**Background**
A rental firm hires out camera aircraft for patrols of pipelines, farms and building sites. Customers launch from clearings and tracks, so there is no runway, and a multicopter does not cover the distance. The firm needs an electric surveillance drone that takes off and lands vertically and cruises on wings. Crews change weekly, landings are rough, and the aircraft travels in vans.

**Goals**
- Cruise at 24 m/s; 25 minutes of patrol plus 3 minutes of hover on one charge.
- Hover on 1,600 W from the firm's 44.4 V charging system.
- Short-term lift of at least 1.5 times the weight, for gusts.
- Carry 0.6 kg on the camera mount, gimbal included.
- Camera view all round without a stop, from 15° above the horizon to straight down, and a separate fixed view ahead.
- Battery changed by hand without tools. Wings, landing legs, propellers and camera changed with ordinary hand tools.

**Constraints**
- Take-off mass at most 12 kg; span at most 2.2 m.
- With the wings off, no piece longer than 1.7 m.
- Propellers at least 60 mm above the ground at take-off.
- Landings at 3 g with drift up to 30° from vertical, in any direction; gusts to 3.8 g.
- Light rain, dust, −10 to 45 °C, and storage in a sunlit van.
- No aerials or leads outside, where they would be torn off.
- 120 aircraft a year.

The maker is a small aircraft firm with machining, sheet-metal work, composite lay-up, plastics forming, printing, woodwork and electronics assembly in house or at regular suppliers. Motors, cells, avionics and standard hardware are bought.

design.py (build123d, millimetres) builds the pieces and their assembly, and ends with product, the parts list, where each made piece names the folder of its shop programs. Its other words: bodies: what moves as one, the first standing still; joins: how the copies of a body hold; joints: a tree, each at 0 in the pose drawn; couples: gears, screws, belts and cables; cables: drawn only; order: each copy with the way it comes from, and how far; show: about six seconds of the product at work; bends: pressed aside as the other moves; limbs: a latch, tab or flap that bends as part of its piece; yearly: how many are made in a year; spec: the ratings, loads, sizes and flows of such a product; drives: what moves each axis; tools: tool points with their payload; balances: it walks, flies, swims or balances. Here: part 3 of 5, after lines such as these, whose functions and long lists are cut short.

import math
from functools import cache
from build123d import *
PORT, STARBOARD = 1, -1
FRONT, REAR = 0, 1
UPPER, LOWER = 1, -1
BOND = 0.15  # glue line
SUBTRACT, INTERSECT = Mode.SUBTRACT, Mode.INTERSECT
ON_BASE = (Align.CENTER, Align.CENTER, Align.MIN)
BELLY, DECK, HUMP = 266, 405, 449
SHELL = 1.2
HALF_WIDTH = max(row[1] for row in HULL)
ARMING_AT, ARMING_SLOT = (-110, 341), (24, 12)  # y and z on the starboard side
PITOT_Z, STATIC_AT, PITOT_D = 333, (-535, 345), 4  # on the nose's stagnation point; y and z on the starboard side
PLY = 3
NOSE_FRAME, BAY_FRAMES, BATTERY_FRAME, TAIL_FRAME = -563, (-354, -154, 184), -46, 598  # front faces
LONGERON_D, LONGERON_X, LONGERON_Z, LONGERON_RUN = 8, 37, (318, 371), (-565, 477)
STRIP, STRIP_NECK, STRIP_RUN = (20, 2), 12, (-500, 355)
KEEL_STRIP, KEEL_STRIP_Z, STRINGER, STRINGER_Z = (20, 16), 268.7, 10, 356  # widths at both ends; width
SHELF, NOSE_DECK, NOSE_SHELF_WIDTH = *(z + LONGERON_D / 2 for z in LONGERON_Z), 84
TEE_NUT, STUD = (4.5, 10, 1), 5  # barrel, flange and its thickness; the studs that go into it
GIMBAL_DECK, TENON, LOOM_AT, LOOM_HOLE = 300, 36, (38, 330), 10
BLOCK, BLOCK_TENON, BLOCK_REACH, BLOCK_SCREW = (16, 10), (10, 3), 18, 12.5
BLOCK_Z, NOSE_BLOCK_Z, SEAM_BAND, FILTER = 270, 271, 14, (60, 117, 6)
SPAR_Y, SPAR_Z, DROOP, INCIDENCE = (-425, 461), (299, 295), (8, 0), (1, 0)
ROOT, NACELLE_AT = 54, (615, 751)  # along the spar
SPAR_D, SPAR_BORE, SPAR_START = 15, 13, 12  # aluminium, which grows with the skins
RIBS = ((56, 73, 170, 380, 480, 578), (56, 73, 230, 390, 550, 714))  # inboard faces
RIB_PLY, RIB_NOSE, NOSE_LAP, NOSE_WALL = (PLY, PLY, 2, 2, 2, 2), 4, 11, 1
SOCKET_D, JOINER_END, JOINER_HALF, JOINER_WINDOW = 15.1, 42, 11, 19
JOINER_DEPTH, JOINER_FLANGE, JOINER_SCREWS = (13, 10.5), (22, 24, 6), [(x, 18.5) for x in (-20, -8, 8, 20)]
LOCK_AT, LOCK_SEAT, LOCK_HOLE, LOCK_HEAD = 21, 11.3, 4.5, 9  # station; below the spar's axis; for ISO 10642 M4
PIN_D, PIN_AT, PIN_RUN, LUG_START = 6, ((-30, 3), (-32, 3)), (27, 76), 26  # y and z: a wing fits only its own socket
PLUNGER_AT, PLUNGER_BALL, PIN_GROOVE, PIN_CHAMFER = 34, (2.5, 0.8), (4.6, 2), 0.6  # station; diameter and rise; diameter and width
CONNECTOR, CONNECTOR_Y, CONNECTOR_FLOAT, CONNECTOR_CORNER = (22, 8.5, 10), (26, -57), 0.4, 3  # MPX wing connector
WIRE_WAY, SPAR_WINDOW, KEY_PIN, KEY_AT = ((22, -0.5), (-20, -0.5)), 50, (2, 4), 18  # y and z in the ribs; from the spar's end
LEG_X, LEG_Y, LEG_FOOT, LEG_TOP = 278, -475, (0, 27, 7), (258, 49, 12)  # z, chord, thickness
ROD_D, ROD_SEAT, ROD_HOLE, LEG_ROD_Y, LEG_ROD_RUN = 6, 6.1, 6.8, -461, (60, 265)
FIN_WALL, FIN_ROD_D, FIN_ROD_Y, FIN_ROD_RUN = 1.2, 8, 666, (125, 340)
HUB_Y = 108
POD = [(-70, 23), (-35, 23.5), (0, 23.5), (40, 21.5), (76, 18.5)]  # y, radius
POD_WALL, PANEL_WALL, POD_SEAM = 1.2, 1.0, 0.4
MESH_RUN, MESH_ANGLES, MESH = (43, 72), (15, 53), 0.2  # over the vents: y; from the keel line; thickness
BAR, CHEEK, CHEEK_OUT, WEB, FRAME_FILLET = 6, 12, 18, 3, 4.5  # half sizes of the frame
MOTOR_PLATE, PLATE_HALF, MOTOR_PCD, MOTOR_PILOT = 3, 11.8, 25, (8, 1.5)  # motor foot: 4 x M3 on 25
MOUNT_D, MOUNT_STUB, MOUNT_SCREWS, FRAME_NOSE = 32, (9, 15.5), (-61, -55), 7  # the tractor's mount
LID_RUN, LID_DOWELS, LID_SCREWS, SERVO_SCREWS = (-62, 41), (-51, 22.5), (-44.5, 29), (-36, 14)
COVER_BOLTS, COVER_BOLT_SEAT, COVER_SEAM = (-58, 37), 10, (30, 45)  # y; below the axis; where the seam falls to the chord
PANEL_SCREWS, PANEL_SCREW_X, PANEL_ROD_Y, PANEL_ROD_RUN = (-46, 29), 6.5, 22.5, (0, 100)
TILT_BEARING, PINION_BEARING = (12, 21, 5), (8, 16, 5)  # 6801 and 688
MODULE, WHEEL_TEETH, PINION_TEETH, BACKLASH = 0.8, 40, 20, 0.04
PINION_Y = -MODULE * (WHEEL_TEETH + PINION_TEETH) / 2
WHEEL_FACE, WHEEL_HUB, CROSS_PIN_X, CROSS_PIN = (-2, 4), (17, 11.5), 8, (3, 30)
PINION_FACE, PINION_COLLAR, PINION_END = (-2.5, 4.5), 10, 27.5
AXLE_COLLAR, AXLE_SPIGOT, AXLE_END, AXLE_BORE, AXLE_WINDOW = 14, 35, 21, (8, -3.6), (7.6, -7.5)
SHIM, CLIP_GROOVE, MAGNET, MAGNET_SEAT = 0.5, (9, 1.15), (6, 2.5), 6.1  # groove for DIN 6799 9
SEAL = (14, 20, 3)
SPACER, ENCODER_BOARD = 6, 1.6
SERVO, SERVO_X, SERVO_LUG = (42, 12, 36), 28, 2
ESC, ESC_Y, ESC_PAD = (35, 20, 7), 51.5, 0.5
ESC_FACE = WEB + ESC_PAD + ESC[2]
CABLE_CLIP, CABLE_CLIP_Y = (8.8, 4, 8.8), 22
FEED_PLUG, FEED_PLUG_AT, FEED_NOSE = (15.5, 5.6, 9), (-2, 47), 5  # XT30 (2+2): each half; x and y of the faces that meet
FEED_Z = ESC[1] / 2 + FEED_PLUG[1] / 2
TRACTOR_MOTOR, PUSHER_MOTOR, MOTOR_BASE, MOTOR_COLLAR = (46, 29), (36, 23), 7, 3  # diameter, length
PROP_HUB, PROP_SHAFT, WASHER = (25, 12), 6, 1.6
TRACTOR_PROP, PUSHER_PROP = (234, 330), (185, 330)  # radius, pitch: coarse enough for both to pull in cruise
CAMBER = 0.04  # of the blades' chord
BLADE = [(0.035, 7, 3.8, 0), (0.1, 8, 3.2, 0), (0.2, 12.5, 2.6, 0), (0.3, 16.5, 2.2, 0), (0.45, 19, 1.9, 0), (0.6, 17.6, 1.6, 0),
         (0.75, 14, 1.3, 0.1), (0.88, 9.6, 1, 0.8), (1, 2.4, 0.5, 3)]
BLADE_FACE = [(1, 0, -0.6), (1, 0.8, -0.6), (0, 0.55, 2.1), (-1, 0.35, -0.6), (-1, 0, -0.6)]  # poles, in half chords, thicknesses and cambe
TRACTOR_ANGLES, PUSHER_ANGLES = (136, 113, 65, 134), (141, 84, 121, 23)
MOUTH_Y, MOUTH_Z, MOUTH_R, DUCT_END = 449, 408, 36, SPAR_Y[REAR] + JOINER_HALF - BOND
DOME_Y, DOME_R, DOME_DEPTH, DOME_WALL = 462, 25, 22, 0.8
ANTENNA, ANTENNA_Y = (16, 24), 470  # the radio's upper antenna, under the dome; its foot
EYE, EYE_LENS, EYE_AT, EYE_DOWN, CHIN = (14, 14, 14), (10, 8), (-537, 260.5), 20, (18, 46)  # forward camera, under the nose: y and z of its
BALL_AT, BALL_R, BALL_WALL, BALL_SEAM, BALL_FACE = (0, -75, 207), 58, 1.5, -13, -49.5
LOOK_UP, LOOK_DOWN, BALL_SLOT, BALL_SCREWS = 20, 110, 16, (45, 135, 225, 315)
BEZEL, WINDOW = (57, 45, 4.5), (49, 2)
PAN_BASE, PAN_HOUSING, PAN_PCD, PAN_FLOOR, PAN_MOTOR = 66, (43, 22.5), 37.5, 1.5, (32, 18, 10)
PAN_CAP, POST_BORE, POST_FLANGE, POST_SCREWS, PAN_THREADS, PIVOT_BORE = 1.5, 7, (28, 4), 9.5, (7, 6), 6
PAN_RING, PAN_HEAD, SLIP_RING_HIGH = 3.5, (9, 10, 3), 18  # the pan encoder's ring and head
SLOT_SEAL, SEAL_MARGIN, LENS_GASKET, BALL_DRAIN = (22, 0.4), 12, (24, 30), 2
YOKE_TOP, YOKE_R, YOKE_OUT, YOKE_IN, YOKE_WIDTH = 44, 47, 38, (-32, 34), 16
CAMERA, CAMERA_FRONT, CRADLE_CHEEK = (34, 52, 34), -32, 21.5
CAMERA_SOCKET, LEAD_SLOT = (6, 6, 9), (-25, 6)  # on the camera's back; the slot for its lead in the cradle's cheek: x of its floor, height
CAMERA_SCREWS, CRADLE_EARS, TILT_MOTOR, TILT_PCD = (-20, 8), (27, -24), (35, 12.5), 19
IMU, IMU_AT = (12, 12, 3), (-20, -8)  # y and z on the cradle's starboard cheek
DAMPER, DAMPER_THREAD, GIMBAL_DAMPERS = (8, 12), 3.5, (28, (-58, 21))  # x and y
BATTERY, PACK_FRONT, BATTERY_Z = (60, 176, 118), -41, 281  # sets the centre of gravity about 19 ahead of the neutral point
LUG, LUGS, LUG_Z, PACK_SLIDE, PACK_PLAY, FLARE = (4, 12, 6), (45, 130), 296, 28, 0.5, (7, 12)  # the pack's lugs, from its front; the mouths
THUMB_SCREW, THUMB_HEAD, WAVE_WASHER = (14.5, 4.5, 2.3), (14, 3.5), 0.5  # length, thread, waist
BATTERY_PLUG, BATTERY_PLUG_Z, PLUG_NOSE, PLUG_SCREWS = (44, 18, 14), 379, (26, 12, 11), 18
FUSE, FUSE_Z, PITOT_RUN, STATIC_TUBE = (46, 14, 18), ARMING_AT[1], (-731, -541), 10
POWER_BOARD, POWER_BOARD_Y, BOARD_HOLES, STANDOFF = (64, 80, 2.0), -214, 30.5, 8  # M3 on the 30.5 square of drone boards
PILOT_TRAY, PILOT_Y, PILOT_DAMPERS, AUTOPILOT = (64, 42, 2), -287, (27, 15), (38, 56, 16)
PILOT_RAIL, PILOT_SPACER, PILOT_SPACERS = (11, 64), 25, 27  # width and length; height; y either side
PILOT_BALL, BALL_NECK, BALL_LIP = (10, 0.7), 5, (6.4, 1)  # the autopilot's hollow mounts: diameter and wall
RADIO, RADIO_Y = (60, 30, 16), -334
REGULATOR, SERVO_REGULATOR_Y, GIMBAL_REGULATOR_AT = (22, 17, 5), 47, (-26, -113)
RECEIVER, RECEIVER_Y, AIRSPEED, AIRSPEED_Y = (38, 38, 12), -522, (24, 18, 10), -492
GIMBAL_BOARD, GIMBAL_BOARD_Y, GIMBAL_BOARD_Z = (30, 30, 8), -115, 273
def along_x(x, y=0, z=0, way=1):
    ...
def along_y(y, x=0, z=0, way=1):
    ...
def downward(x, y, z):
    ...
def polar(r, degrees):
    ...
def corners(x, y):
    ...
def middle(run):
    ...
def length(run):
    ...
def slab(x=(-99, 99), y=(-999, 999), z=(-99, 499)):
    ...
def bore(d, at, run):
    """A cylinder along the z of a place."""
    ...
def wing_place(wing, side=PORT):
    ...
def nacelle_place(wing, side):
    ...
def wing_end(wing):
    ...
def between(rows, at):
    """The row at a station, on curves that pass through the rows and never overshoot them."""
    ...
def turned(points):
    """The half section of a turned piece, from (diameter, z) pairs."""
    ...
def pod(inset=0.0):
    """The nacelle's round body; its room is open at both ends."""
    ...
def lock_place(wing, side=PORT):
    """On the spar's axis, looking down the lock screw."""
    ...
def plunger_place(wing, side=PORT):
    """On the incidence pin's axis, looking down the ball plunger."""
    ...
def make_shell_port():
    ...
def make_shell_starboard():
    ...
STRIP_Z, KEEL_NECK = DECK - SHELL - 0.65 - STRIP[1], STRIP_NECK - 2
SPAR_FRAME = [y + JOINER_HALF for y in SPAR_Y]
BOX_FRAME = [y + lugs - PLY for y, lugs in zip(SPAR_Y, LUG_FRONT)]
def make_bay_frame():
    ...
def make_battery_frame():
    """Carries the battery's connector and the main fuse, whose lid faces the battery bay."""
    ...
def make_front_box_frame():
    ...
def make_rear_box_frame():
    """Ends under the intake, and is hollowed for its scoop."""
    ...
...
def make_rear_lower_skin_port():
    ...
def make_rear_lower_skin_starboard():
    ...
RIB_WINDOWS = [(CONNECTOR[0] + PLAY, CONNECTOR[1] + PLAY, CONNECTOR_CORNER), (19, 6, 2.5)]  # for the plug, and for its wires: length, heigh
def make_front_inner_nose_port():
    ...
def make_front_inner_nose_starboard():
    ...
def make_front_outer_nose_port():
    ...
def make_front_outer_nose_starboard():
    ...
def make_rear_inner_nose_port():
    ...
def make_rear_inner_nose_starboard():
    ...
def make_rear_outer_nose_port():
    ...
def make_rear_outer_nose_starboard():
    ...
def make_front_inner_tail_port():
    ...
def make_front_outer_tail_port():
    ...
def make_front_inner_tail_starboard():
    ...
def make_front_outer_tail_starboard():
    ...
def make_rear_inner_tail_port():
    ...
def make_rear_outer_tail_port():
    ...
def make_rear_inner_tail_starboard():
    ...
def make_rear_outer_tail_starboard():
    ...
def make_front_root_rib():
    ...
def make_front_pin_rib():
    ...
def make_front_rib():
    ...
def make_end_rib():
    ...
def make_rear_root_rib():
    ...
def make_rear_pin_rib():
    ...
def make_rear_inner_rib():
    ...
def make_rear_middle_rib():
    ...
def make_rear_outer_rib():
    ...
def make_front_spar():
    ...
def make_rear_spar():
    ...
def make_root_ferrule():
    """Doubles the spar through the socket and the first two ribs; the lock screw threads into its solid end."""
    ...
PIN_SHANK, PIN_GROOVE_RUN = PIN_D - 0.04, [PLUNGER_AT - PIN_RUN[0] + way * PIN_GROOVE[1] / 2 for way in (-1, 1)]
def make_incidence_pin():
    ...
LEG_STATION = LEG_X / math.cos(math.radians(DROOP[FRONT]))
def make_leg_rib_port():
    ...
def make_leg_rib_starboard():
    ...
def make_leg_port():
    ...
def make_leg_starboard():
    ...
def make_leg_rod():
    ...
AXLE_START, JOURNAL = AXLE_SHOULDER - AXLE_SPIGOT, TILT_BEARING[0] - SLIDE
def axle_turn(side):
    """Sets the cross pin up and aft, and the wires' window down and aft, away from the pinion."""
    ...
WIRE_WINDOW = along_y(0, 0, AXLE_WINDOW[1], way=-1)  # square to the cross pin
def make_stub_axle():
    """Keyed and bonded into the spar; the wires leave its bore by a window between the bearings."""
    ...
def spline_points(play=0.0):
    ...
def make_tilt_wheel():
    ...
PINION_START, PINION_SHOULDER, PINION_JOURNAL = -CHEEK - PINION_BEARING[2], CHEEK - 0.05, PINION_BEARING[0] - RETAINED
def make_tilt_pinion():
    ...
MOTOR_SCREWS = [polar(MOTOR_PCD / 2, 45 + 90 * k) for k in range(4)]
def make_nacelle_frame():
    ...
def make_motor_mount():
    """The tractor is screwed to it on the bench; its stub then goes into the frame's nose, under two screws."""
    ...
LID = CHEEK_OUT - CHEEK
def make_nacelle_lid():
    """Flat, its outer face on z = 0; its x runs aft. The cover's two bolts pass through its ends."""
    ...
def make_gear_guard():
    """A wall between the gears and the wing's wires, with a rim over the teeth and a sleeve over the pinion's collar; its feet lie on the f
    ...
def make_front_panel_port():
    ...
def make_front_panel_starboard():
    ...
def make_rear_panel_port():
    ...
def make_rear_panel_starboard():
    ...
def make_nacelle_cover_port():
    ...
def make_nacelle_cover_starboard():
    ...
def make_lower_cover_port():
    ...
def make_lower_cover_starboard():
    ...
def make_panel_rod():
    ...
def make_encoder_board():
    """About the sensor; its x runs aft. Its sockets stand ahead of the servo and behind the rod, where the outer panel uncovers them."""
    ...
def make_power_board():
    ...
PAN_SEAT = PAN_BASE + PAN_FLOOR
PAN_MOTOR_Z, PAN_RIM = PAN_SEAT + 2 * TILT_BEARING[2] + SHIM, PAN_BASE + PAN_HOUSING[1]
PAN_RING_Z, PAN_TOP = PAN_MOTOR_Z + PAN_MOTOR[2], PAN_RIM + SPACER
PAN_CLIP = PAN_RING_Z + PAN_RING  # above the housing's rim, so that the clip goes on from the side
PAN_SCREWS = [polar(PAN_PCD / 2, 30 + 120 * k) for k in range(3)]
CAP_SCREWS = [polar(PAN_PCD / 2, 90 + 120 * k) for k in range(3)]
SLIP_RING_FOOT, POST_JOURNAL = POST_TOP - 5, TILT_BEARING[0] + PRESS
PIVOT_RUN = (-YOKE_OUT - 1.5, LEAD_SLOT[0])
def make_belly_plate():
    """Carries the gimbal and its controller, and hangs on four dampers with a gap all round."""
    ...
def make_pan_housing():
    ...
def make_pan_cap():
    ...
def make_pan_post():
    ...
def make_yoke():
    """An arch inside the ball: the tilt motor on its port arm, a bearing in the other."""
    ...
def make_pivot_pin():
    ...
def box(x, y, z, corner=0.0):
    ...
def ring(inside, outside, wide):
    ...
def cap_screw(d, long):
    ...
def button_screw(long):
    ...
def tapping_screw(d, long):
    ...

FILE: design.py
def make_lock_screw():
    with BuildPart() as part:
        revolve(turned([(0, -16), (3.2, -16), (4, -15.6), (4, -2.48), (8.96, 0), (0, 0)]), Axis.Z)
        with BuildSketch():
            RegularPolygon(1.25, 6, major_radius=False)
        extrude(amount=-1.5, mode=SUBTRACT)
    return part.part


PLUNGER_LONG = 9


def make_ball_plunger():
    """Its face on z = 0, the ball below it."""
    ball, rise = PLUNGER_BALL
    with BuildPart() as part:
        Cylinder(2, PLUNGER_LONG, align=ON_BASE)
        with Locations((0, 0, ball / 2 - rise)):
            Sphere(ball / 2)
        with BuildSketch(Plane.XY.offset(PLUNGER_LONG)):
            RegularPolygon(1, 6, major_radius=False)
        extrude(amount=-2, mode=SUBTRACT)
    return part.part


def hexagon(flats, high, d, hole=None, stud=0):
    """A nut, or a spacer with a blind thread and a stud."""
    with BuildPart() as part:
        with BuildSketch():
            RegularPolygon(flats / 2, 6, major_radius=False)
        extrude(amount=high)
        add(bore(d, Pos(), (high - (hole or high), high)), mode=SUBTRACT)
        if stud:
            add(bore(d, Pos(), (-stud, 0)))
    return part.part


def dowel(d, long):
    with BuildPart() as pin:
        Cylinder(d / 2, long, align=ON_BASE)
        chamfer(pin.edges().filter_by(GeomType.CIRCLE), 0.1 * d)
    return pin.part


def bearing_rings(size):
    """Inner and outer ring."""
    d, outside, wide = size
    step = d + 0.32 * (outside - d)
    return ring(d, step, wide), ring(step + 0.4, outside, wide)


def make_clip():
    with BuildPart() as clip:
        with BuildSketch():
            Circle(9.25)
            Circle(CLIP_GROOVE[0] / 2, mode=SUBTRACT)
            Polygon((0, -3.8), (10, -5), (10, 5), (0, 3.8), align=None, mode=SUBTRACT)
        extrude(amount=1.1)
    return clip.part


def make_damper():
    """Turned into its tee nut by hand, from below."""
    with BuildPart() as damper:
        Cylinder(DAMPER[0] / 2, DAMPER[1], align=ON_BASE)
        add(bore(3, Pos(), (-STUD, 0)))
        add(bore(3, Pos(), (DAMPER[1] - DAMPER_THREAD, DAMPER[1])), mode=SUBTRACT)
    return damper.part


def make_pilot_mount():
    """A hollow ball that stands on the rail, on z = 0, and carries the tray; a neck and a lip button into each."""
    (d, wall), (lip, lip_high) = PILOT_BALL, BALL_LIP
    low, high = -PLY, d + PILOT_TRAY[2]
    with BuildPart() as mount:
        with Locations((0, 0, d / 2)):
            Sphere(d / 2)
        add([bore(lip, Pos(), run) for run in ((low - lip_high, low), (0, 1.5), (d - 1.5, d), (high, high + lip_high))])
        add(bore(BALL_NECK, Pos(), (low, high)))
        with Locations((0, 0, d / 2)):
            Sphere(d / 2 - wall, mode=SUBTRACT)
        Hole(BALL_NECK / 2 - wall)
    return mount.part


def make_tee_nut():
    """Its flange lies on the shelf, on z = 0."""
    barrel, flange, thick = TEE_NUT
    with BuildPart() as nut:
        revolve(turned([(3, -PLY), (barrel, -PLY), (barrel, 0), (flange, 0), (flange, thick), (3, thick)]), Axis.Z)
    return nut.part


def make_thumb_screw():
    long, threaded, waist = THUMB_SCREW
    with BuildPart() as part:
        Cylinder(THUMB_HEAD[0] / 2, THUMB_HEAD[1], align=ON_BASE)
        chamfer(part.edges().filter_by(GeomType.CIRCLE), 0.5)
        add([bore(waist, Pos(), (-long, 0)), bore(3, Pos(), (-long, threaded - long))])
    return part.part


def make_wave_washer():
    return ring(3.2, 7, WAVE_WASHER)


def motor_stator(d, long):
    with BuildPart() as stator:
        Cylinder(d / 2 - 0.5, MOTOR_BASE, align=ON_BASE)
        add([bore(d - 7, Pos(), (0, long - 4)), bore(MOTOR_PILOT[0], Pos(), (-MOTOR_PILOT[1], 0))])
        add(bore(PROP_SHAFT + 0.1, Pos(), (1, long)), mode=SUBTRACT)
        add([bore(3, Pos(x, y), (0, MOTOR_BASE - 0.5)) for x, y in MOTOR_SCREWS], mode=SUBTRACT)
    return stator.part


def shaft_run(long):
    """The threaded end of a motor's shaft."""
    return long + MOTOR_COLLAR + PROP_HUB[1] - 2, long + MOTOR_COLLAR + PROP_HUB[1] + 10


def motor_bell(d, long):
    with BuildPart() as bell:
        add(bore(d, Pos(), (MOTOR_BASE + 0.6, long)))
        chamfer(bell.edges().sort_by(Axis.Z)[-1], 2)
        add(bore(d - 6, Pos(), (0, long - 3)), mode=SUBTRACT)
        with Locations((0, 0, long)):
            with PolarLocations(0.3 * d, 6):
                Hole(0.1 * d)
        add([bore(14, Pos(), (long, long + MOTOR_COLLAR)), bore(PROP_SHAFT, Pos(), (1.5, shaft_run(long)[1]))])
    return bell.part


def propeller(radius, pitch, hand, lead):
    """Two cambered blades along x; hand is 1 for a right-hand helix, lead is 1 if it pulls along +z."""
    sections = []
    for k in range(17):
        share, *sizes = between(BLADE, BLADE[0][0] + (1 - BLADE[0][0]) * k / 16)
        chord, thick, sweep = (radius * v / 100 for v in sizes)
        twist = math.degrees(math.atan(pitch / (2 * math.pi * math.hypot(share, 0.3 * (1 - share)) * radius)))
        nose, arch = hand * lead * chord / 2, lead * CAMBER * chord
        top, bottom = (Edge.make_bezier(*((0, u * nose, way * f * thick + rise * arch) for u, f, rise in BLADE_FACE)) for way in (UPPER, LOWER))
        section = Wire([top, bottom.reversed()])
        sections.append(section.moved(Pos(share * radius, 0, 0) * Rot(hand * twist, 0, 0) * Pos(0, hand * lead * sweep, 0)))
    blade = Solid.make_loft(sections)
    with BuildPart() as prop:
        Cylinder(PROP_HUB[0] / 2, PROP_HUB[1])
        fillet(prop.edges().filter_by(GeomType.CIRCLE), 2)
        add([blade, blade.rotate(Axis.Z, 180)])
        Hole(PROP_SHAFT / 2 + 0.03)
    return prop.part


SERVO_LUG_X = CHEEK_OUT + 2 * SPACER + ENCODER_BOARD


def make_servo_case():
    """Its top face on z = 0 and its case above; its x runs aft from the tilt axis."""
    long, thick, high = SERVO
    with BuildPart() as case:
        with Locations((middle(SERVO_SCREWS), 0, 0)):
            add(box(long, thick, high, 1.5))
        with Locations((middle(SERVO_SCREWS), 0, SERVO_LUG_X - SERVO_X)):
            add(box(length(SERVO_SCREWS) + 6, thick - 2, SERVO_LUG, 1.5))
        add([bore(2.7, Pos(y, 0), (0, high)) for y in SERVO_SCREWS], mode=SUBTRACT)
        add(bore(6.1, Pos(PINION_Y, 0), (0, 8.2)), mode=SUBTRACT)
    return case.part


def make_servo_output():
    with BuildPart() as output:
        with BuildSketch():
            Polygon(*spline_points(), align=None)
        extrude(amount=-4.5)
        Cylinder(3, 8, align=ON_BASE)
    return output.part


def tilt_motor_half(far_face):
    """Half of the camera's tilt motor, from its screw face on z = 0; the rotor's shaft runs into the stator."""
    half = (TILT_MOTOR[1] - 0.5) / 2
    with BuildPart() as part:
        Cylinder(TILT_MOTOR[0] / 2, half, align=ON_BASE)
        add([bore(2.5, Pos(way * TILT_PCD / 2, 0), (0, 5.5)) for way in (1, -1)], mode=SUBTRACT)
        if far_face:
            add(bore(6.1, Pos(), (1, half)), mode=SUBTRACT)
        else:
            add(bore(6, Pos(), (half, TILT_MOTOR[1] - 1.2)))
    return part.part

def make_slip_ring_case():
    with BuildPart() as case:
        Cylinder(11, 2, align=ON_BASE)
        add(bore(12.5, Pos(), (-PAN_CAP, SLIP_RING_HIGH)))
        add(bore(POST_BORE, Pos(), (-PAN_CAP, 8)), mode=SUBTRACT)
    return case.part


def make_zoom_camera():
    with BuildPart() as camera:
        add(slab((-CAMERA[0] / 2, CAMERA[0] / 2), (CAMERA_FRONT + 0.2, CAMERA_FRONT + CAMERA[1]), (-CAMERA[2] / 2, CAMERA[2] / 2)))
        fillet(camera.edges().filter_by(Axis.Y), 3)
        add(bore(30, along_y(CAMERA_FRONT + 1, way=-1), (0, 11)))
        add(bore(22, along_y(CAMERA_FRONT - 10), (0, 1.5)), mode=SUBTRACT)
        with Locations((-CAMERA_SOCKET[0] / 2, CAMERA_FRONT + CAMERA[1] + CAMERA_SOCKET[1] / 2, 0)):
            Box(*CAMERA_SOCKET)
        add([bore(2.5, Pos(0, y, -CAMERA[2] / 2), (0, 6.5)) for y in CAMERA_SCREWS], mode=SUBTRACT)
    return camera.part


def make_forward_camera():
    """Its lens's face on z = 0."""
    with BuildPart() as camera:
        with Locations((0, 0, -EYE_LENS[1] - EYE[2])):
            add(box(*EYE, 2))
        add(bore(EYE_LENS[0], Pos(), (-EYE_LENS[1], 0)))
    return camera.part


def make_radio_antenna():
    with BuildPart() as antenna:
        Cylinder(ANTENNA[0] / 2, ANTENNA[1], align=ON_BASE)
        fillet(antenna.edges().sort_by(Axis.Z)[-1], 4)
    return antenna.part


PLUG_FACE = BATTERY_FRAME + PLY


def make_battery():
    """About the foot of its front face: four lugs, the socket in a recess of the case, and a grip underneath."""
    wide, long, high = BATTERY
    with BuildPart() as pack:
        add(slab((-wide / 2, wide / 2), (0, long), (0, high)))
        fillet(pack.edges().filter_by(Axis.Y), 4)
        with Locations(*[(0, y, LUG_Z - BATTERY_Z) for y in LUGS]):
            Box(wide + 2 * LUG[0], *LUG[1:], align=ON_BASE)
        with Locations(along_y(0, 0, BATTERY_PLUG_Z - BATTERY_Z)):
            add(box(*PLUG_NOSE[:2], PLUG_NOSE[2] + 0.5, 3), mode=SUBTRACT)
            add(box(BATTERY_PLUG[0] + 4, BATTERY_PLUG[1], 3, 3), mode=SUBTRACT)
        with Locations((0, long / 2, 0)):
            add(box(wide - 16, 24, 10, 5), mode=SUBTRACT)
    return pack.part


def make_battery_plug():
    """Its body lies on the frame's front face, z = 0; its nose floats, and reaches through into the pack."""
    with BuildPart() as plug:
        with Locations((0, 0, -BATTERY_PLUG[2])):
            add(box(*BATTERY_PLUG, 3))
        add(box(*PLUG_NOSE[:2], PACK_FRONT - BATTERY_FRAME + PLUG_NOSE[2], 3))
        chamfer(plug.faces().sort_by(Axis.Z)[-1].edges(), 2)
        add([bore(3, Pos(side * PLUG_SCREWS, 0), (-7, 0)) for side in (1, -1)], mode=SUBTRACT)
    return plug.part


def arming_part(shrink, run):
    with BuildPart() as part:
        with BuildSketch(Plane.XY.offset(run[0])):
            SlotOverall(ARMING_SLOT[0] - shrink, ARMING_SLOT[1] - shrink)
        extrude(amount=length(run))
    return part.part


def make_arming_socket():
    """Its flange lies on the outside of the shell, on z = 0."""
    with BuildPart() as socket:
        add([arming_part(0.3, (-16, 0)), arming_part(-8, (0, 1))])
        add(arming_part(3, (-8, 1)), mode=SUBTRACT)
    return socket.part


def make_arming_plug():
    with BuildPart() as plug:
        add([arming_part(3, (-8, 4)), arming_part(0, (4, 6))])
    return plug.part


SOCKET_DEEP, SOCKET_FLANGE, PLUG_REACH = 13, 0.8, 7.5


def connector_nose(grow=0.0):
    """Round at one end and square at the other, so that it mates one way only."""
    wide, high = CONNECTOR[0] - 4 + 2 * grow, CONNECTOR[1] - 3 + 2 * grow
    with BuildSketch() as nose:
        SlotOverall(wide, high)
        Rectangle(wide / 2, high, align=(Align.MIN, Align.CENTER))
    return nose.sketch


def make_wing_socket():
    """Snaps into the fairing from outside, its flange on z = 0, and floats in the window."""
    wide, high, _ = CONNECTOR
    with BuildPart() as socket:
        with Locations((0, 0, -SOCKET_DEEP)):
            add(box(wide, high, SOCKET_DEEP, CONNECTOR_CORNER))
        add(box(wide + 3, high + 3, SOCKET_FLANGE, CONNECTOR_CORNER + 1.5))
        with BuildSketch(Plane.YZ):
            catch = high / 2 + CONNECTOR_FLOAT + 0.5
            Polygon((-catch, -SHELL), (-high / 2, -SHELL - 4), (high / 2, -SHELL - 4), (catch, -SHELL), align=None)
        extrude(amount=4, both=True)
        extrude(Pos(0, 0, SOCKET_FLANGE) * connector_nose(0.05), PLUG_REACH + 0.5, dir=(0, 0, -1), mode=SUBTRACT)
    return socket.part


def make_wing_plug():
    """Snaps into the root rib, its flange under z = 0; a blade frees it, and the harness draws out with it."""
    wide, high, _ = CONNECTOR
    with BuildPart() as plug:
        add(box(*CONNECTOR, CONNECTOR_CORNER))
        with Locations((0, 0, -SOCKET_FLANGE)):
            add(box(wide + 3, high + 2, SOCKET_FLANGE, CONNECTOR_CORNER + 1))
        extrude(connector_nose(), SOCKET_FLANGE + PLUG_REACH, dir=(0, 0, -1))
        chamfer(plug.faces().sort_by(Axis.Z)[0].edges(), 1)
        with BuildSketch(Plane.YZ):
            catch = high / 2 + BOND + 0.5
            Polygon((-catch, PLY), (catch, PLY), (high / 2, PLY + 4), (-high / 2, PLY + 4), align=None)
        extrude(amount=4, both=True)
    return plug.part


def feed_nose():
    """Keyed by one square end."""
    wide, high = FEED_PLUG[0] - 2, FEED_PLUG[1] - 2
    with BuildPart() as nose:
        with BuildSketch():
            SlotOverall(wide, high)
            Rectangle(wide / 2, high, align=(Align.MIN, Align.CENTER))
        extrude(amount=FEED_NOSE)
    return nose.part


def make_nacelle_socket():
    """Its mouth on z = 0."""
    with BuildPart() as socket:
        add(box(*FEED_PLUG, 1.5))
        add(feed_nose(), mode=SUBTRACT)
    return socket.part


def make_nacelle_plug():
    with BuildPart() as plug:
        with Locations((0, 0, -FEED_PLUG[2])):
            add(box(*FEED_PLUG, 1.5))
        add(feed_nose())
    return plug.part


def make_vent_mesh():
    """As it lies inside the pod, about the keel line."""
    half = length(MESH_ANGLES) / 2
    with BuildPart() as mesh:
        add(pod(POD_WALL) - pod(POD_WALL + MESH))
        with BuildSketch(Plane.XZ.offset(-MESH_RUN[0])):
            Polygon((0, 0), polar(40, -90 - half), polar(40, -90 + half), align=None)
        extrude(amount=-length(MESH_RUN), mode=INTERSECT)
    return mesh.part


def make_hatch_insert():
    with BuildPart() as insert:
        Cylinder(2, 4, align=(Align.CENTER, Align.CENTER, Align.MAX))
        Hole(1.5)
    return insert.part


def make_short_button_screw():
    return button_screw(6)


def make_button_screw():
    return button_screw(8)


def make_motor_screw():
    return cap_screw(3, 8)


def make_cover_screw():
    return cap_screw(3, 10)


def make_cover_bolt():
    return cap_screw(3, 20)


def make_lid_screw():
    return cap_screw(3, 12)


def make_short_screw():
    return cap_screw(2.5, 6)


def make_gimbal_screw():
    return cap_screw(2.5, 8)


def make_tapping_screw():
    return tapping_screw(2.2, 6.5)


def make_cradle_screw():
    return tapping_screw(2.2, 9.5)


def make_leg_screw():
    return tapping_screw(2.9, 13)


def make_key_pin():
    return dowel(*KEY_PIN)


def make_lid_dowel():
    return dowel(3, 10)


def make_cross_pin():
    return dowel(*CROSS_PIN)


def make_main_bearing_inner():
    return bearing_rings(TILT_BEARING)[0]


def make_main_bearing_outer():
    return bearing_rings(TILT_BEARING)[1]


def make_small_bearing_inner():
    return bearing_rings(PINION_BEARING)[0]


def make_small_bearing_outer():
    return bearing_rings(PINION_BEARING)[1]


def make_shim():
    return ring(TILT_BEARING[0] + 0.1, 14.5, SHIM)


def make_magnet():
    return ring(0, *MAGNET)


def make_lip_seal():
    return ring(*SEAL)


def make_grommet():
    """Lines the axle's window, flush with the journal."""
    with BuildPart() as grommet:
        add(bore(AXLE_WINDOW[0], WIRE_WINDOW, (0, JOURNAL)))
        add(bore(JOURNAL - 0.2, Pos(), (AXLE_START, 0)), mode=INTERSECT)
        add([bore(AXLE_WINDOW[0] - 0.7, WIRE_WINDOW, (0, JOURNAL)), bore(AXLE_BORE[0], Pos(), (AXLE_START, 0))], mode=SUBTRACT)
    return grommet.part


def make_spar_grommet():
    """Lines the spar's window; the spar's axis is its z."""
    window = along_x(0)
    with BuildPart() as grommet:
        add(bore(AXLE_WINDOW[0], window, (0, SPAR_D)))
        add(bore(SPAR_D + 0.6, Pos(), (-9, 9)), mode=INTERSECT)
        add([bore(AXLE_WINDOW[0] - 0.6, window, (0, SPAR_D)), bore(SPAR_BORE - 0.6, Pos(), (-9, 9))], mode=SUBTRACT)
    return grommet.part


def make_rib_grommet():
    """Lines the wires' window in a front pin rib, whose face is on z = 0."""
    with BuildPart() as grommet:
        for grow, run, mode in ((1, (-0.6, 0), Mode.ADD), (0, (0, PLY), Mode.ADD), (1, (PLY, PLY + 0.6), Mode.ADD), (-0.6, (-1, PLY + 1), SUBTRACT)):
            with BuildSketch(Plane.XY.offset(run[0])):
                RectangleRounded(*(size + share * grow for size, share in zip(RIB_WINDOWS[1], (2, 2, 1))))
            extrude(amount=length(run), mode=mode)
    return grommet.part


def make_slot_seal():
    """Two thin lips that meet over the ball's slot, and part round the post."""
    (wide, thick), sweep = SLOT_SEAL, LOOK_UP + LOOK_DOWN + 2 * SEAL_MARGIN
    with BuildPart() as seal:
        with BuildSketch(Plane.XZ):
            Circle(BALL_R + thick)
            Circle(BALL_R, mode=SUBTRACT)
            Rectangle(wide, 2 * BALL_R, align=(Align.CENTER, Align.MIN), mode=INTERSECT)
        revolve(axis=Axis.X, revolution_arc=sweep)
        add(bore(AXLE_COLLAR, Rot(LOOK_DOWN + SEAL_MARGIN, 0, 0), (0, 2 * BALL_R)), mode=SUBTRACT)
        with BuildSketch(Plane(Rot(SEAL_MARGIN / 3, 0, 0) * Location(Plane.XZ))):
            Rectangle(0.1, 2 * BALL_R, align=(Align.CENTER, Align.MIN))
        revolve(axis=Axis.X, revolution_arc=sweep, mode=SUBTRACT)
    return seal.part


def make_lens_gasket():
    """Squeezed between lens and window."""
    return ring(*LENS_GASKET, CAMERA_FRONT - 10 - BALL_FACE - WINDOW[1])


def make_filter():
    """On the battery bay's rear frame, where a hand changes it with the pack out."""
    return box(*FILTER, 2)


def make_cable_clip():
    with BuildPart() as clip:
        add(box(*CABLE_CLIP))
        add(slab((-3.6, 3.6), z=(FEED_Z - BAR - 1.2, FEED_Z - BAR + 1.2)), mode=SUBTRACT)
    return clip.part


def make_servo_spacer():
    return hexagon(4.5, SPACER, 2.5, hole=5.2, stud=5)


def make_board_spacer():
    return hexagon(5.5, STANDOFF, 3, hole=6, stud=STUD)


def make_pilot_spacer():
    return hexagon(5.5, PILOT_SPACER, 3, hole=7, stud=STUD)


def make_propeller_washer():
    return ring(6.4, 12, WASHER)


def make_propeller_nut():
    """ISO 7040: a thin nut with a nylon collar."""
    with BuildPart() as nut:
        add(hexagon(10, 5.2, PROP_SHAFT))
        revolve(turned([(PROP_SHAFT, 5.2), (9.4, 5.2), (9.4, 6.3), (8, 7), (PROP_SHAFT, 7)]), Axis.Z)
    return nut.part


def make_speed_controller():
    return box(*ESC, 2)


def make_thermal_pad():
    return box(ESC[0], 2 * BAR, ESC_PAD)


def make_tractor_stator():
    return motor_stator(*TRACTOR_MOTOR)


def make_tractor_bell():
    return motor_bell(*TRACTOR_MOTOR)


def make_pusher_stator():
    return motor_stator(*PUSHER_MOTOR)


def make_pusher_bell():
    return motor_bell(*PUSHER_MOTOR)


def make_tractor_propeller_port():
    return propeller(*TRACTOR_PROP, -PORT, 1)


def make_tractor_propeller_starboard():
    return propeller(*TRACTOR_PROP, -STARBOARD, 1)


def make_pusher_propeller_port():
    return propeller(*PUSHER_PROP, -PORT, -1)


def make_pusher_propeller_starboard():
    return propeller(*PUSHER_PROP, -STARBOARD, -1)


def make_pan_stator():
    return ring(PAN_MOTOR[1] + 0.6, PAN_MOTOR[0], PAN_MOTOR[2])


def make_pan_rotor():
    return ring(TILT_BEARING[0] + 0.05, *PAN_MOTOR[1:])


def make_pan_encoder_ring():
    return ring(TILT_BEARING[0] + 0.05, PAN_MOTOR[1], PAN_RING)


def make_pan_encoder_head():
    return box(*PAN_HEAD)


def make_camera_imu():
    return box(*IMU, 1)


def make_slip_ring_rotor():
    return ring(0, POST_BORE - 0.1, PAN_TOP + PAN_CAP + 7.9 - SLIP_RING_FOOT)


def make_tilt_stator():
    return tilt_motor_half(far_face=True)


def make_tilt_rotor():
    return tilt_motor_half(far_face=False)


def make_window():
    return ring(0, *WINDOW)


def make_pitot_tube():
    """Its tail is a barb for the hose."""
    end = length(PITOT_RUN)
    with BuildPart() as pitot:
        revolve(turned([(PITOT_D - 1, 0), (PITOT_D, 0), (PITOT_D, end - 9), (3, end - 9), (3, end - 3), (3.6, end - 3), (2.6, end),
                        (2, end), (2, end - 10), (PITOT_D - 1, end - 10)]), Axis.Z)
    return pitot.part


def make_static_port():
    """Flush outside; its flange lies on the inside of the shell."""
    with BuildPart() as port:
        add([bore(PITOT_D, Pos(), (0, STATIC_TUBE)), bore(12, Pos(), (SHELL, SHELL + 1))])
        Hole(0.5)
    return port.part


def make_fuse_holder():
    return box(*FUSE, 3)


def make_autopilot():
    return box(*AUTOPILOT, 3)


def make_radio():
    return box(*RADIO, 3)


def make_servo_regulator():
    return box(*REGULATOR, 2)


def make_gimbal_regulator():
    return box(*REGULATOR, 2)


def make_gnss_receiver():
    return box(*RECEIVER, 4)


def make_airspeed_sensor():
    return box(*AIRSPEED, 2)


def make_gimbal_controller():
    return box(*GIMBAL_BOARD, 2)


# ======================================================================== where things sit
SIDES = (PORT, STARBOARD)
CORNERS = [(wing, side) for wing in (FRONT, REAR) for side in SIDES]
GIMBAL = Pos(*BALL_AT)
RAIL_TOP = SHELF - PILOT_SPACER
PILOT_Z, BOARD_Z = RAIL_TOP + PILOT_BALL[0], SHELF - STANDOFF - POWER_BOARD[2]
POWER = downward(0, POWER_BOARD_Y, SHELF - STANDOFF)


def frame_place(y):
    return along_y(y + PLY, way=-1)


def span_place(wing, side, s, y=0, z=0):
    """At station s of a wing, looking outboard."""
    return wing_place(wing, side) * along_x(side * s, y, z, way=side)


def rib_place(wing, side, k):
    return wing_place(wing, side) * along_x(side * (RIBS[wing][k] + RIB_PLY[k] / 2) - RIB_PLY[k] / 2)


def outboard(wing, side):
    """The nacelle's place, rolled over on the starboard side so that its x points outboard."""
    return nacelle_place(wing, side) * Rot(0, 90 - 90 * side, 0)


def axle_place(wing, side):
    return outboard(wing, side) * along_x(0) * Rot(0, 0, axle_turn(side))


def motor_place(k, way):
    """The foot of nacelle k's tractor (-1) or pusher (1)."""
    wing, side = CORNERS[k]
    return nacelle_place(wing, side) * along_y(POD[0 if way < 0 else -1][0], way=way)


def rotor_place(k, way, beyond_hub=None):
    """The bell's foot, or a place on its shaft measured from the middle of the propeller."""
    wing, side = CORNERS[k]
    angle = (TRACTOR_ANGLES if way < 0 else PUSHER_ANGLES)[k] + side * DROOP[wing]
    along = 0 if beyond_hub is None else HUB_Y - abs(POD[0 if way < 0 else -1][0]) + beyond_hub
    return motor_place(k, way) * Rot(0, 0, -way * angle) * Pos(0, 0, along)


NACELLES = [outboard(*corner) for corner in CORNERS]
AXLES = [axle_place(*corner) for corner in CORNERS]
ROTORS = [(k, way) for k in range(4) for way in (-1, 1)]
MAIN_BEARINGS = [at * along_x(x) for at in NACELLES for x in (-CHEEK_OUT, CHEEK_OUT - TILT_BEARING[2])] + [
    GIMBAL * Pos(0, 0, PAN_SEAT + k * TILT_BEARING[2]) for k in range(2)]
SMALL_BEARINGS = [at * along_x(x, PINION_Y) for at in NACELLES for x in (PINION_START, CHEEK)] + [GIMBAL * along_x(-YOKE_OUT)]
SHORT_BUTTON_SCREWS = [
    *(downward(0, y, z - 2) for y, z in HATCH_SCREWS),
    *(downward(x, y, GIMBAL_DECK - DAMPER[1] - PLY) for x, y in GIMBAL_SCREWS), *(downward(x, y, BOARD_Z) for x, y in BOARD_SCREWS)]
TEE_NUTS = [*(Pos(x, y, SHELF + PLY) for x, y in BOARD_SCREWS + PILOT_SCREWS), *(Pos(x, y, GIMBAL_DECK + PLY) for x, y in GIMBAL_SCREWS)]
FEEDS = [nacelle_place(wing, side) * along_y(FEED_PLUG_AT[1], side * FEED_PLUG_AT[0], FEED_Z) for wing, side in CORNERS]
BUTTON_SCREWS = [*(joiner_place(wing) * along_y(JOINER_HALF + PLY, x, z) for wing in (FRONT, REAR) for x, z in JOINER_SCREWS),
                 *(along_y(PLUG_FACE, side * PLUG_SCREWS, BATTERY_PLUG_Z) for side in SIDES), *(downward(x, y, RAIL_TOP - PLY) for x, y in PILOT_SCREWS)]
MOTOR_SCREW_PLACES = [*(motor_place(*rotor) * downward(x, y, -MOTOR_PLATE) for rotor in ROTORS for x, y in MOTOR_SCREWS),
                      *(at * Pos(0, y, BAR) for at in NACELLES for y in MOUNT_SCREWS)]
COVER_BOLT_PLACES = [nacelle_place(wing, side) * downward(-side * (CHEEK + LID / 2), y, 0) for wing, side in CORNERS for y in COVER_BOLTS]
INSERTS = [*(downward(0, y, z) for y, z in HATCH_SCREWS), Pos(0, THUMB_Y, BLOCK_Z + BLOCK[1]),
           *(at * Pos(0, 0, -BAR) for at in COVER_BOLT_PLACES), downward(0, THUMB_Y, BELLY)]
LEG_SCREW_PLACES = [*(downward(side * (LEG_X + x), LEG_Y + y, z) for side in SIDES for x, y, z in leg_screw_seats()), *fin_screw_places()]
SPACERS = [*(at * along_x(x, y) for at in NACELLES for x in (CHEEK_OUT, SERVO_LUG_X - SPACER) for y in SERVO_SCREWS),
           *(GIMBAL * Pos(x, y, PAN_RIM) for x, y in CAP_SCREWS)]
PLUNGER_FACE = PIN_SHANK / 2 + PLUNGER_BALL[1] - PLUNGER_BALL[0] / 2 + math.sqrt(PLUNGER_BALL[0] ** 2 - PIN_GROOVE[1] ** 2) / 2
HALF_TOOTH, PAN_HEAD_Y = Rot(0, 0, 180 / PINION_TEETH), -PAN_MOTOR[1] / 2 - 1 - PAN_HEAD[1] / 2
COVER_SCREW_PLACES = [
    *(nacelle_place(wing, side) * downward(side * PANEL_SCREW_X, y, -BAR - 3) for wing, side in CORNERS for y in PANEL_SCREWS),
    *(GIMBAL * downward(side * POST_SCREWS, 0, YOKE_TOP - 6) for side in SIDES)]
SHORT_SCREWS = [
    *(at * along_x(SERVO_LUG_X + SERVO_LUG, y) for at in NACELLES for y in SERVO_SCREWS), *(GIMBAL * Pos(x, y, PAN_TOP + PAN_CAP) for x, y in CAP_SCREWS),
    *(GIMBAL * along_x(CRADLE_CHEEK - 1.7, way * TILT_PCD / 2, way=-1) for way in SIDES)]
GIMBAL_SCREW_PLACES = [
    *(GIMBAL * downward(x, y, PAN_BASE - 2.5) for x, y in PAN_SCREWS), *(GIMBAL * along_x(YOKE_OUT, way * TILT_PCD / 2) for way in SIDES),
    *(GIMBAL * downward(0, y, -CAMERA[2] / 2 - 3) for y in CAMERA_SCREWS)]


def copies(piece, places):
    return [at * piece for at in places]


if __name__ == "__main__":
    assembly = Compound(children=[
        make_shell_port(),  # Shell port-1
        make_shell_starboard(),  # Shell starboard-1
        make_intake(),  # Intake-1
        make_stem(),  # Stem-1
        make_keel(),  # Keel-1
        make_ventral_fin(),  # Ventral fin-1
        FIN_ROD * Pos(0, 0, FIN_ROD_RUN[0]) * make_fin_rod(),  # Fin rod-1
        make_nose_hatch(),  # Nose hatch-1
        make_avionics_hatch(),  # Avionics hatch-1
        make_battery_hatch(),  # Battery hatch-1
        along_y(DOME_Y - BOND, 0, MOUTH_Z, way=-1) * make_dome(),  # Dome-1
        along_y(ANTENNA_Y, 0, MOUTH_Z, way=-1) * make_radio_antenna(),  # Radio antenna-1
        EYE_PLACE * make_forward_camera(),  # Forward camera-1
        downward(0, THUMB_Y, BELLY - WAVE_WASHER) * make_thumb_screw(),  # Thumb screw-1
        downward(0, THUMB_Y, BELLY) * make_wave_washer(),  # Wave washer-1
        frame_place(NOSE_FRAME) * make_nose_frame(),  # Nose frame-1
        frame_place(BOX_FRAME[FRONT]) * make_front_box_frame(),  # Front box frame-1
        frame_place(SPAR_FRAME[FRONT]) * make_front_spar_frame(),  # Front spar frame-1
        *copies(make_bay_frame(), map(frame_place, BAY_FRAMES)),  # Bay frame
        frame_place(BATTERY_FRAME) * make_battery_frame(),  # Battery frame-1
        frame_place(BOX_FRAME[REAR]) * make_rear_box_frame(),  # Rear box frame-1
        frame_place(SPAR_FRAME[REAR]) * make_rear_spar_frame(),  # Rear spar frame-1
        along_y(BAY_FRAMES[2], 0, BATTERY_Z + FILTER[1] / 2, way=-1) * make_filter(),  # Filter-1
        frame_place(TAIL_FRAME) * make_tail_frame(),  # Tail frame-1
        *copies(make_longeron(), [along_y(LONGERON_RUN[0], side * LONGERON_X, z) for z in LONGERON_Z for side in SIDES]),  # Longeron
        Pos(0, 0, STRIP_Z) * make_seam_strip(),  # Seam strip-1
        Pos(0, 0, KEEL_STRIP_Z) * make_keel_strip(),  # Keel strip-1
        *copies(make_stringer(), [Pos(0, 0, STRINGER_Z), Pos(0, 0, STRINGER_Z + STRIP[1]) * Rot(0, 180, 0)]),  # Stringer
        Pos(0, middle(NOSE_SHELF), NOSE_DECK) * make_nose_shelf(),  # Nose shelf-1
        Pos(0, middle(AVIONICS_SHELF), SHELF) * make_avionics_shelf(),  # Avionics shelf-1
        Pos(0, middle(GIMBAL_SHELF), GIMBAL_DECK) * make_gimbal_shelf(),  # Gimbal shelf-1
        make_battery_guide_port(),  # Battery guide port-1
        make_battery_guide_starboard(),  # Battery guide starboard-1
        *copies(make_hatch_block(), [Pos(0, y, z) * Rot(0, 0, 90 - 90 * way) for y, way, z in HATCH_BLOCKS]),  # Hatch block
        *copies(make_hatch_insert(), INSERTS),  # Hatch insert
        joiner_place(FRONT) * make_front_joiner(),  # Front joiner-1
        joiner_place(REAR) * make_rear_joiner(),  # Rear joiner-1
        *copies(make_wing_socket(), [span_place(wing, side, ROOT, CONNECTOR_Y[wing]) for wing, side in CORNERS]),  # Wing socket
        *copies(make_lock_screw(), [lock_place(*corner) * Pos(0, 0, LOCK_SEAT) for corner in CORNERS]),  # Lock screw
        *copies(make_ball_plunger(), [plunger_place(*corner) * Pos(0, 0, PLUNGER_FACE) for corner in CORNERS]),  # Ball plunger

        Pos(0, PACK_FRONT, BATTERY_Z) * make_battery(),  # Battery-1
        along_y(BATTERY_FRAME, 0, BATTERY_PLUG_Z) * make_battery_plug(),  # Battery plug-1
        along_y(PLUG_FACE, 0, FUSE_Z, way=-1) * make_fuse_holder(),  # Fuse holder-1
        along_x(-HALF_WIDTH, *ARMING_AT, way=-1) * make_arming_socket(),  # Arming socket-1
        along_x(-HALF_WIDTH, *ARMING_AT, way=-1) * make_arming_plug(),  # Arming plug-1
        POWER * make_power_board(),  # Power board-1
        *copies(make_board_spacer(), [downward(x, y, SHELF) for x, y in BOARD_SCREWS]),  # Board spacer
        Pos(0, PILOT_Y, PILOT_Z) * make_pilot_tray(),  # Pilot tray-1
        *copies(make_pilot_spacer(), [downward(x, y, SHELF) for x, y in PILOT_SCREWS]),  # Pilot spacer
        *copies(make_pilot_rail(), [Pos(side * PILOT_DAMPERS[0], PILOT_Y, RAIL_TOP - PLY) for side in SIDES]),  # Pilot rail
        *copies(make_pilot_mount(), [Pos(x, PILOT_Y + y, RAIL_TOP) for x, y in corners(*PILOT_DAMPERS)]),  # Pilot mount
        *copies(make_tee_nut(), TEE_NUTS),  # Tee nut
        *copies(make_damper(), [downward(x, y, GIMBAL_DECK) for x, y in GIMBAL_SCREWS]),  # Damper
        downward(0, PILOT_Y, PILOT_Z) * make_autopilot(),  # Autopilot-1
        downward(0, RADIO_Y, SHELF) * make_radio(),  # Radio-1
        downward(*GIMBAL_REGULATOR_AT, GIMBAL_DECK) * make_gimbal_regulator(),  # Gimbal regulator-1

        downward(0, RECEIVER_Y, NOSE_DECK) * make_gnss_receiver(),  # GNSS receiver-1
        downward(0, AIRSPEED_Y, NOSE_DECK) * make_airspeed_sensor(),  # Airspeed sensor-1
        along_y(PITOT_RUN[0], 0, PITOT_Z) * make_pitot_tube(),  # Pitot tube-1
        along_x(-HALF_WIDTH, *STATIC_AT) * make_static_port(),  # Static port-1
        Pos(0, GIMBAL_BOARD_Y, GIMBAL_BOARD_Z) * make_gimbal_controller(),  # Gimbal controller-1

        *copies(make_front_spar(), [span_place(FRONT, side, SPAR_START) for side in SIDES]),  # Front spar
        *copies(make_rear_spar(), [span_place(REAR, side, SPAR_START) for side in SIDES]),  # Rear spar
        *copies(make_root_ferrule(), [span_place(*corner, SPAR_START) for corner in CORNERS]),  # Root ferrule
        *copies(make_wing_plug(), [span_place(wing, side, RIBS[wing][0], CONNECTOR_Y[wing]) for wing, side in CORNERS]),  # Wing plug
        *copies(make_incidence_pin(), [span_place(wing, side, PIN_RUN[0], *PIN_AT[wing]) for wing, side in CORNERS]),  # Incidence pin
        *copies(make_spar_grommet(), [span_place(wing, side, wing_end(wing) - SPAR_WINDOW) * Rot(0, 0, 180 * wing) for wing, side in CORNERS]),  # Spar grommet
        *copies(make_rib_grommet(), [span_place(FRONT, side, RIBS[FRONT][1], CONNECTOR_Y[FRONT]) for side in SIDES]),  # Rib grommet
        *copies(make_key_pin(), [span_place(wing, side, wing_end(wing) - KEY_AT) * along_x(AXLE_BORE[0] / 2) for wing, side in CORNERS]),  # Key pin
        wing_place(FRONT, PORT) * make_front_inner_nose_port(),  # Front inner nose port-1
        wing_place(FRONT, PORT) * make_front_outer_nose_port(),  # Front outer nose port-1
        wing_place(FRONT, STARBOARD) * make_front_inner_nose_starboard(),  # Front inner nose starboard-1
        wing_place(FRONT, STARBOARD) * make_front_outer_nose_starboard(),  # Front outer nose starboard-1
        wing_place(REAR, PORT) * make_rear_inner_nose_port(),  # Rear inner nose port-1
        wing_place(REAR, PORT) * make_rear_outer_nose_port(),  # Rear outer nose port-1
        wing_place(REAR, STARBOARD) * make_rear_inner_nose_starboard(),  # Rear inner nose starboard-1
        wing_place(REAR, STARBOARD) * make_rear_outer_nose_starboard(),  # Rear outer nose starboard-1
        wing_place(FRONT, PORT) * make_front_inner_tail_port(),  # Front inner tail port-1
        wing_place(FRONT, PORT) * make_front_outer_tail_port(),  # Front outer tail port-1
        wing_place(FRONT, STARBOARD) * make_front_inner_tail_starboard(),  # Front inner tail starboard-1
        wing_place(FRONT, STARBOARD) * make_front_outer_tail_starboard(),  # Front outer tail starboard-1
        wing_place(REAR, PORT) * make_rear_inner_tail_port(),  # Rear inner tail port-1
        wing_place(REAR, PORT) * make_rear_outer_tail_port(),  # Rear outer tail port-1
        wing_place(REAR, STARBOARD) * make_rear_inner_tail_starboard(),  # Rear inner tail starboard-1
        wing_place(REAR, STARBOARD) * make_rear_outer_tail_starboard(),  # Rear outer tail starboard-1
        *copies(make_front_root_rib(), [rib_place(FRONT, side, 0) for side in SIDES]),  # Front root rib
        *copies(make_front_pin_rib(), [rib_place(FRONT, side, 1) for side in SIDES]),  # Front pin rib
        *copies(make_front_rib(), [rib_place(FRONT, side, k) for side in SIDES for k in (2, 3, 4)]),  # Front rib
        *copies(make_rear_root_rib(), [rib_place(REAR, side, 0) for side in SIDES]),  # Rear root rib
        *copies(make_rear_pin_rib(), [rib_place(REAR, side, 1) for side in SIDES]),  # Rear pin rib
        *copies(make_rear_inner_rib(), [rib_place(REAR, side, 2) for side in SIDES]),  # Rear inner rib
        *copies(make_rear_middle_rib(), [rib_place(REAR, side, 3) for side in SIDES]),  # Rear middle rib
        *copies(make_rear_outer_rib(), [rib_place(REAR, side, 4) for side in SIDES]),  # Rear outer rib
        *copies(make_end_rib(), [rib_place(*corner, 5) for corner in CORNERS]),  # End rib
        wing_place(FRONT, PORT) * make_front_upper_skin_port(),  # Front upper skin port-1
        wing_place(FRONT, PORT) * make_front_lower_skin_port(),  # Front lower skin port-1
        wing_place(FRONT, STARBOARD) * make_front_upper_skin_starboard(),  # Front upper skin starboard-1
        wing_place(FRONT, STARBOARD) * make_front_lower_skin_starboard(),  # Front lower skin starboard-1
        wing_place(REAR, PORT) * make_rear_upper_skin_port(),  # Rear upper skin port-1
        wing_place(REAR, PORT) * make_rear_lower_skin_port(),  # Rear lower skin port-1
        wing_place(REAR, STARBOARD) * make_rear_upper_skin_starboard(),  # Rear upper skin starboard-1
        wing_place(REAR, STARBOARD) * make_rear_lower_skin_starboard(),  # Rear lower skin starboard-1
        wing_place(FRONT, PORT) * Pos(LEG_STATION, 0, 0) * make_leg_rib_port(),  # Leg rib port-1
        wing_place(FRONT, STARBOARD) * Pos(-LEG_STATION, 0, 0) * make_leg_rib_starboard(),  # Leg rib starboard-1
        *copies(make_leg_rod(), [Pos(side * LEG_X, LEG_ROD_Y, LEG_ROD_RUN[0]) for side in SIDES]),  # Leg rod
        Pos(LEG_X, LEG_Y, 0) * make_leg_port(),  # Leg port-1
        Pos(-LEG_X, LEG_Y, 0) * make_leg_starboard(),  # Leg starboard-1
        *copies(make_leg_screw(), LEG_SCREW_PLACES),  # Leg screw

        *copies(make_stub_axle(), AXLES),  # Stub axle
        *copies(make_tilt_wheel(), AXLES),  # Tilt wheel
        *copies(make_cross_pin(), [at * along_x(-CROSS_PIN[1] / 2, 0, CROSS_PIN_X) for at in AXLES]),  # Cross pin
        *copies(make_magnet(), [at * Pos(0, 0, AXLE_END - MAGNET[1]) for at in AXLES]),  # Magnet
        *copies(make_shim(), [*(at * Pos(0, 0, CHEEK_OUT) for at in AXLES), GIMBAL * Pos(0, 0, PAN_MOTOR_Z - SHIM)]),  # Shim
        *copies(make_clip(), [*(at * Pos(0, 0, CHEEK_OUT + SHIM) for at in AXLES), GIMBAL * Pos(0, 0, PAN_CLIP)]),  # Clip
        *copies(make_main_bearing_inner(), MAIN_BEARINGS),  # Main bearing inner
        *copies(make_main_bearing_outer(), MAIN_BEARINGS),  # Main bearing outer
        *copies(make_small_bearing_inner(), SMALL_BEARINGS),  # Small bearing inner
        *copies(make_small_bearing_outer(), SMALL_BEARINGS),  # Small bearing outer
        *copies(make_nacelle_frame(), NACELLES),  # Nacelle frame
        *copies(make_nacelle_lid(), [at * along_x(-CHEEK_OUT) for at in NACELLES]),  # Nacelle lid
        *copies(make_lid_dowel(), [at * along_x(-CHEEK - 4, y) for at in NACELLES for y in LID_DOWELS]),  # Lid dowel
        *copies(make_lid_screw(), [at * along_x(-CHEEK_OUT, y, way=-1) for at in NACELLES for y in LID_SCREWS]),  # Lid screw
        *copies(make_tilt_pinion(), [at * along_x(0, PINION_Y) * HALF_TOOTH for at in NACELLES]),  # Tilt pinion
        *copies(make_gear_guard(), NACELLES),  # Gear guard
        *copies(make_servo_case(), [at * along_x(SERVO_X) for at in NACELLES]),  # Servo case
        *copies(make_servo_output(), [at * along_x(PINION_END, PINION_Y) * HALF_TOOTH for at in NACELLES]),  # Servo output
        *copies(make_servo_spacer(), SPACERS),  # Servo spacer
        *copies(make_encoder_board(), [at * along_x(SERVO_LUG_X - SPACER, way=-1) for at in NACELLES]),  # Encoder board
        *copies(make_thermal_pad(), [at * along_x(way * WEB, ESC_Y, way=way) for at in NACELLES for way in (-1, 1)]),  # Thermal pad
        *copies(make_speed_controller(), [at * along_x(way * (WEB + ESC_PAD), ESC_Y, way=way) for at in NACELLES for way in (-1, 1)]),  # Speed controller
        *copies(make_servo_regulator(), [at * along_x(ESC_FACE, SERVO_REGULATOR_Y) for at in NACELLES]),  # Servo regulator
        *copies(make_lip_seal(), [at * along_x(-CHEEK_OUT - 1, way=-1) for at in NACELLES]),  # Lip seal
        *copies(make_grommet(), AXLES),  # Grommet
        *copies(make_cable_clip(), [nacelle_place(wing, side) * Pos(side * AXLE_WINDOW[1], CABLE_CLIP_Y, BAR) for wing, side in CORNERS]),  # Cable clip
        *copies(make_nacelle_socket(), FEEDS),  # Nacelle socket
        *copies(make_nacelle_plug(), FEEDS),  # Nacelle plug
        *copies(make_vent_mesh(), [nacelle_place(wing, side) * Rot(0, way * side * middle(MESH_ANGLES), 0) for wing, side in CORNERS for way in (1, -1)]),  # Vent mesh
        *copies(make_panel_rod(), [at * along_x(PANEL_ROD_RUN[0], PANEL_ROD_Y) for at in NACELLES]),  # Panel rod
        *copies(make_nacelle_cover_port(), [nacelle_place(wing, PORT) for wing in (FRONT, REAR)]),  # Nacelle cover port
        *copies(make_nacelle_cover_starboard(), [nacelle_place(wing, STARBOARD) for wing in (FRONT, REAR)]),  # Nacelle cover starboard
        *copies(make_lower_cover_port(), [nacelle_place(wing, PORT) for wing in (FRONT, REAR)]),  # Lower cover port
        *copies(make_lower_cover_starboard(), [nacelle_place(wing, STARBOARD) for wing in (FRONT, REAR)]),  # Lower cover starboard
        *copies(make_cover_bolt(), [at * Pos(0, 0, COVER_BOLT_SEAT) for at in COVER_BOLT_PLACES]),  # Cover bolt
        nacelle_place(FRONT, PORT) * make_front_panel_port(),  # Front panel port-1
        nacelle_place(FRONT, STARBOARD) * make_front_panel_starboard(),  # Front panel starboard-1
        nacelle_place(REAR, PORT) * make_rear_panel_port(),  # Rear panel port-1
        nacelle_place(REAR, STARBOARD) * make_rear_panel_starboard(),  # Rear panel starboard-1
        *copies(make_motor_mount(), [at * along_y(POD[0][0]) for at in NACELLES]),  # Motor mount
        *copies(make_tractor_stator(), [motor_place(k, -1) for k in range(4)]),  # Tractor stator
        *copies(make_tractor_bell(), [rotor_place(k, -1) for k in range(4)]),  # Tractor bell
        *copies(make_pusher_stator(), [motor_place(k, 1) for k in range(4)]),  # Pusher stator
        *copies(make_pusher_bell(), [rotor_place(k, 1) for k in range(4)]),  # Pusher bell
        *copies(make_motor_screw(), MOTOR_SCREW_PLACES),  # Motor screw
        *copies(make_tractor_propeller_port(), [rotor_place(k, -1, 0) for k in (0, 2)]),  # Tractor propeller port
        *copies(make_tractor_propeller_starboard(), [rotor_place(k, -1, 0) for k in (1, 3)]),  # Tractor propeller starboard
        *copies(make_pusher_propeller_port(), [rotor_place(k, 1, 0) for k in (0, 2)]),  # Pusher propeller port
        *copies(make_pusher_propeller_starboard(), [rotor_place(k, 1, 0) for k in (1, 3)]),  # Pusher propeller starboard
        *copies(make_propeller_washer(), [rotor_place(*rotor, PROP_HUB[1] / 2) for rotor in ROTORS]),  # Propeller washer
        *copies(make_propeller_nut(), [rotor_place(*rotor, PROP_HUB[1] / 2 + WASHER) for rotor in ROTORS]),  # Propeller nut

        make_belly_plate(),  # Belly plate-1
        GIMBAL * make_pan_housing(),  # Pan housing-1
        GIMBAL * Pos(0, 0, PAN_TOP) * make_pan_cap(),  # Pan cap-1
        GIMBAL * Pos(0, 0, PAN_RING_Z) * make_pan_encoder_ring(),  # Pan encoder ring-1
        GIMBAL * Pos(0, PAN_HEAD_Y, PAN_RIM) * make_pan_encoder_head(),  # Pan encoder head-1
        GIMBAL * Pos(0, 0, PAN_MOTOR_Z) * make_pan_stator(),  # Pan stator-1
        GIMBAL * Pos(0, 0, PAN_MOTOR_Z) * make_pan_rotor(),  # Pan rotor-1
        GIMBAL * Pos(0, 0, PAN_TOP + PAN_CAP) * make_slip_ring_case(),  # Slip ring case-1
        GIMBAL * Pos(0, 0, SLIP_RING_FOOT) * make_slip_ring_rotor(),  # Slip ring rotor-1
        GIMBAL * make_pan_post(),  # Pan post-1
        GIMBAL * make_yoke(),  # Yoke-1
        GIMBAL * along_x(YOKE_IN[1], way=-1) * make_tilt_stator(),  # Tilt stator-1
        GIMBAL * along_x(CRADLE_CHEEK) * make_tilt_rotor(),  # Tilt rotor-1
        GIMBAL * along_x(PIVOT_RUN[0]) * make_pivot_pin(),  # Pivot pin-1
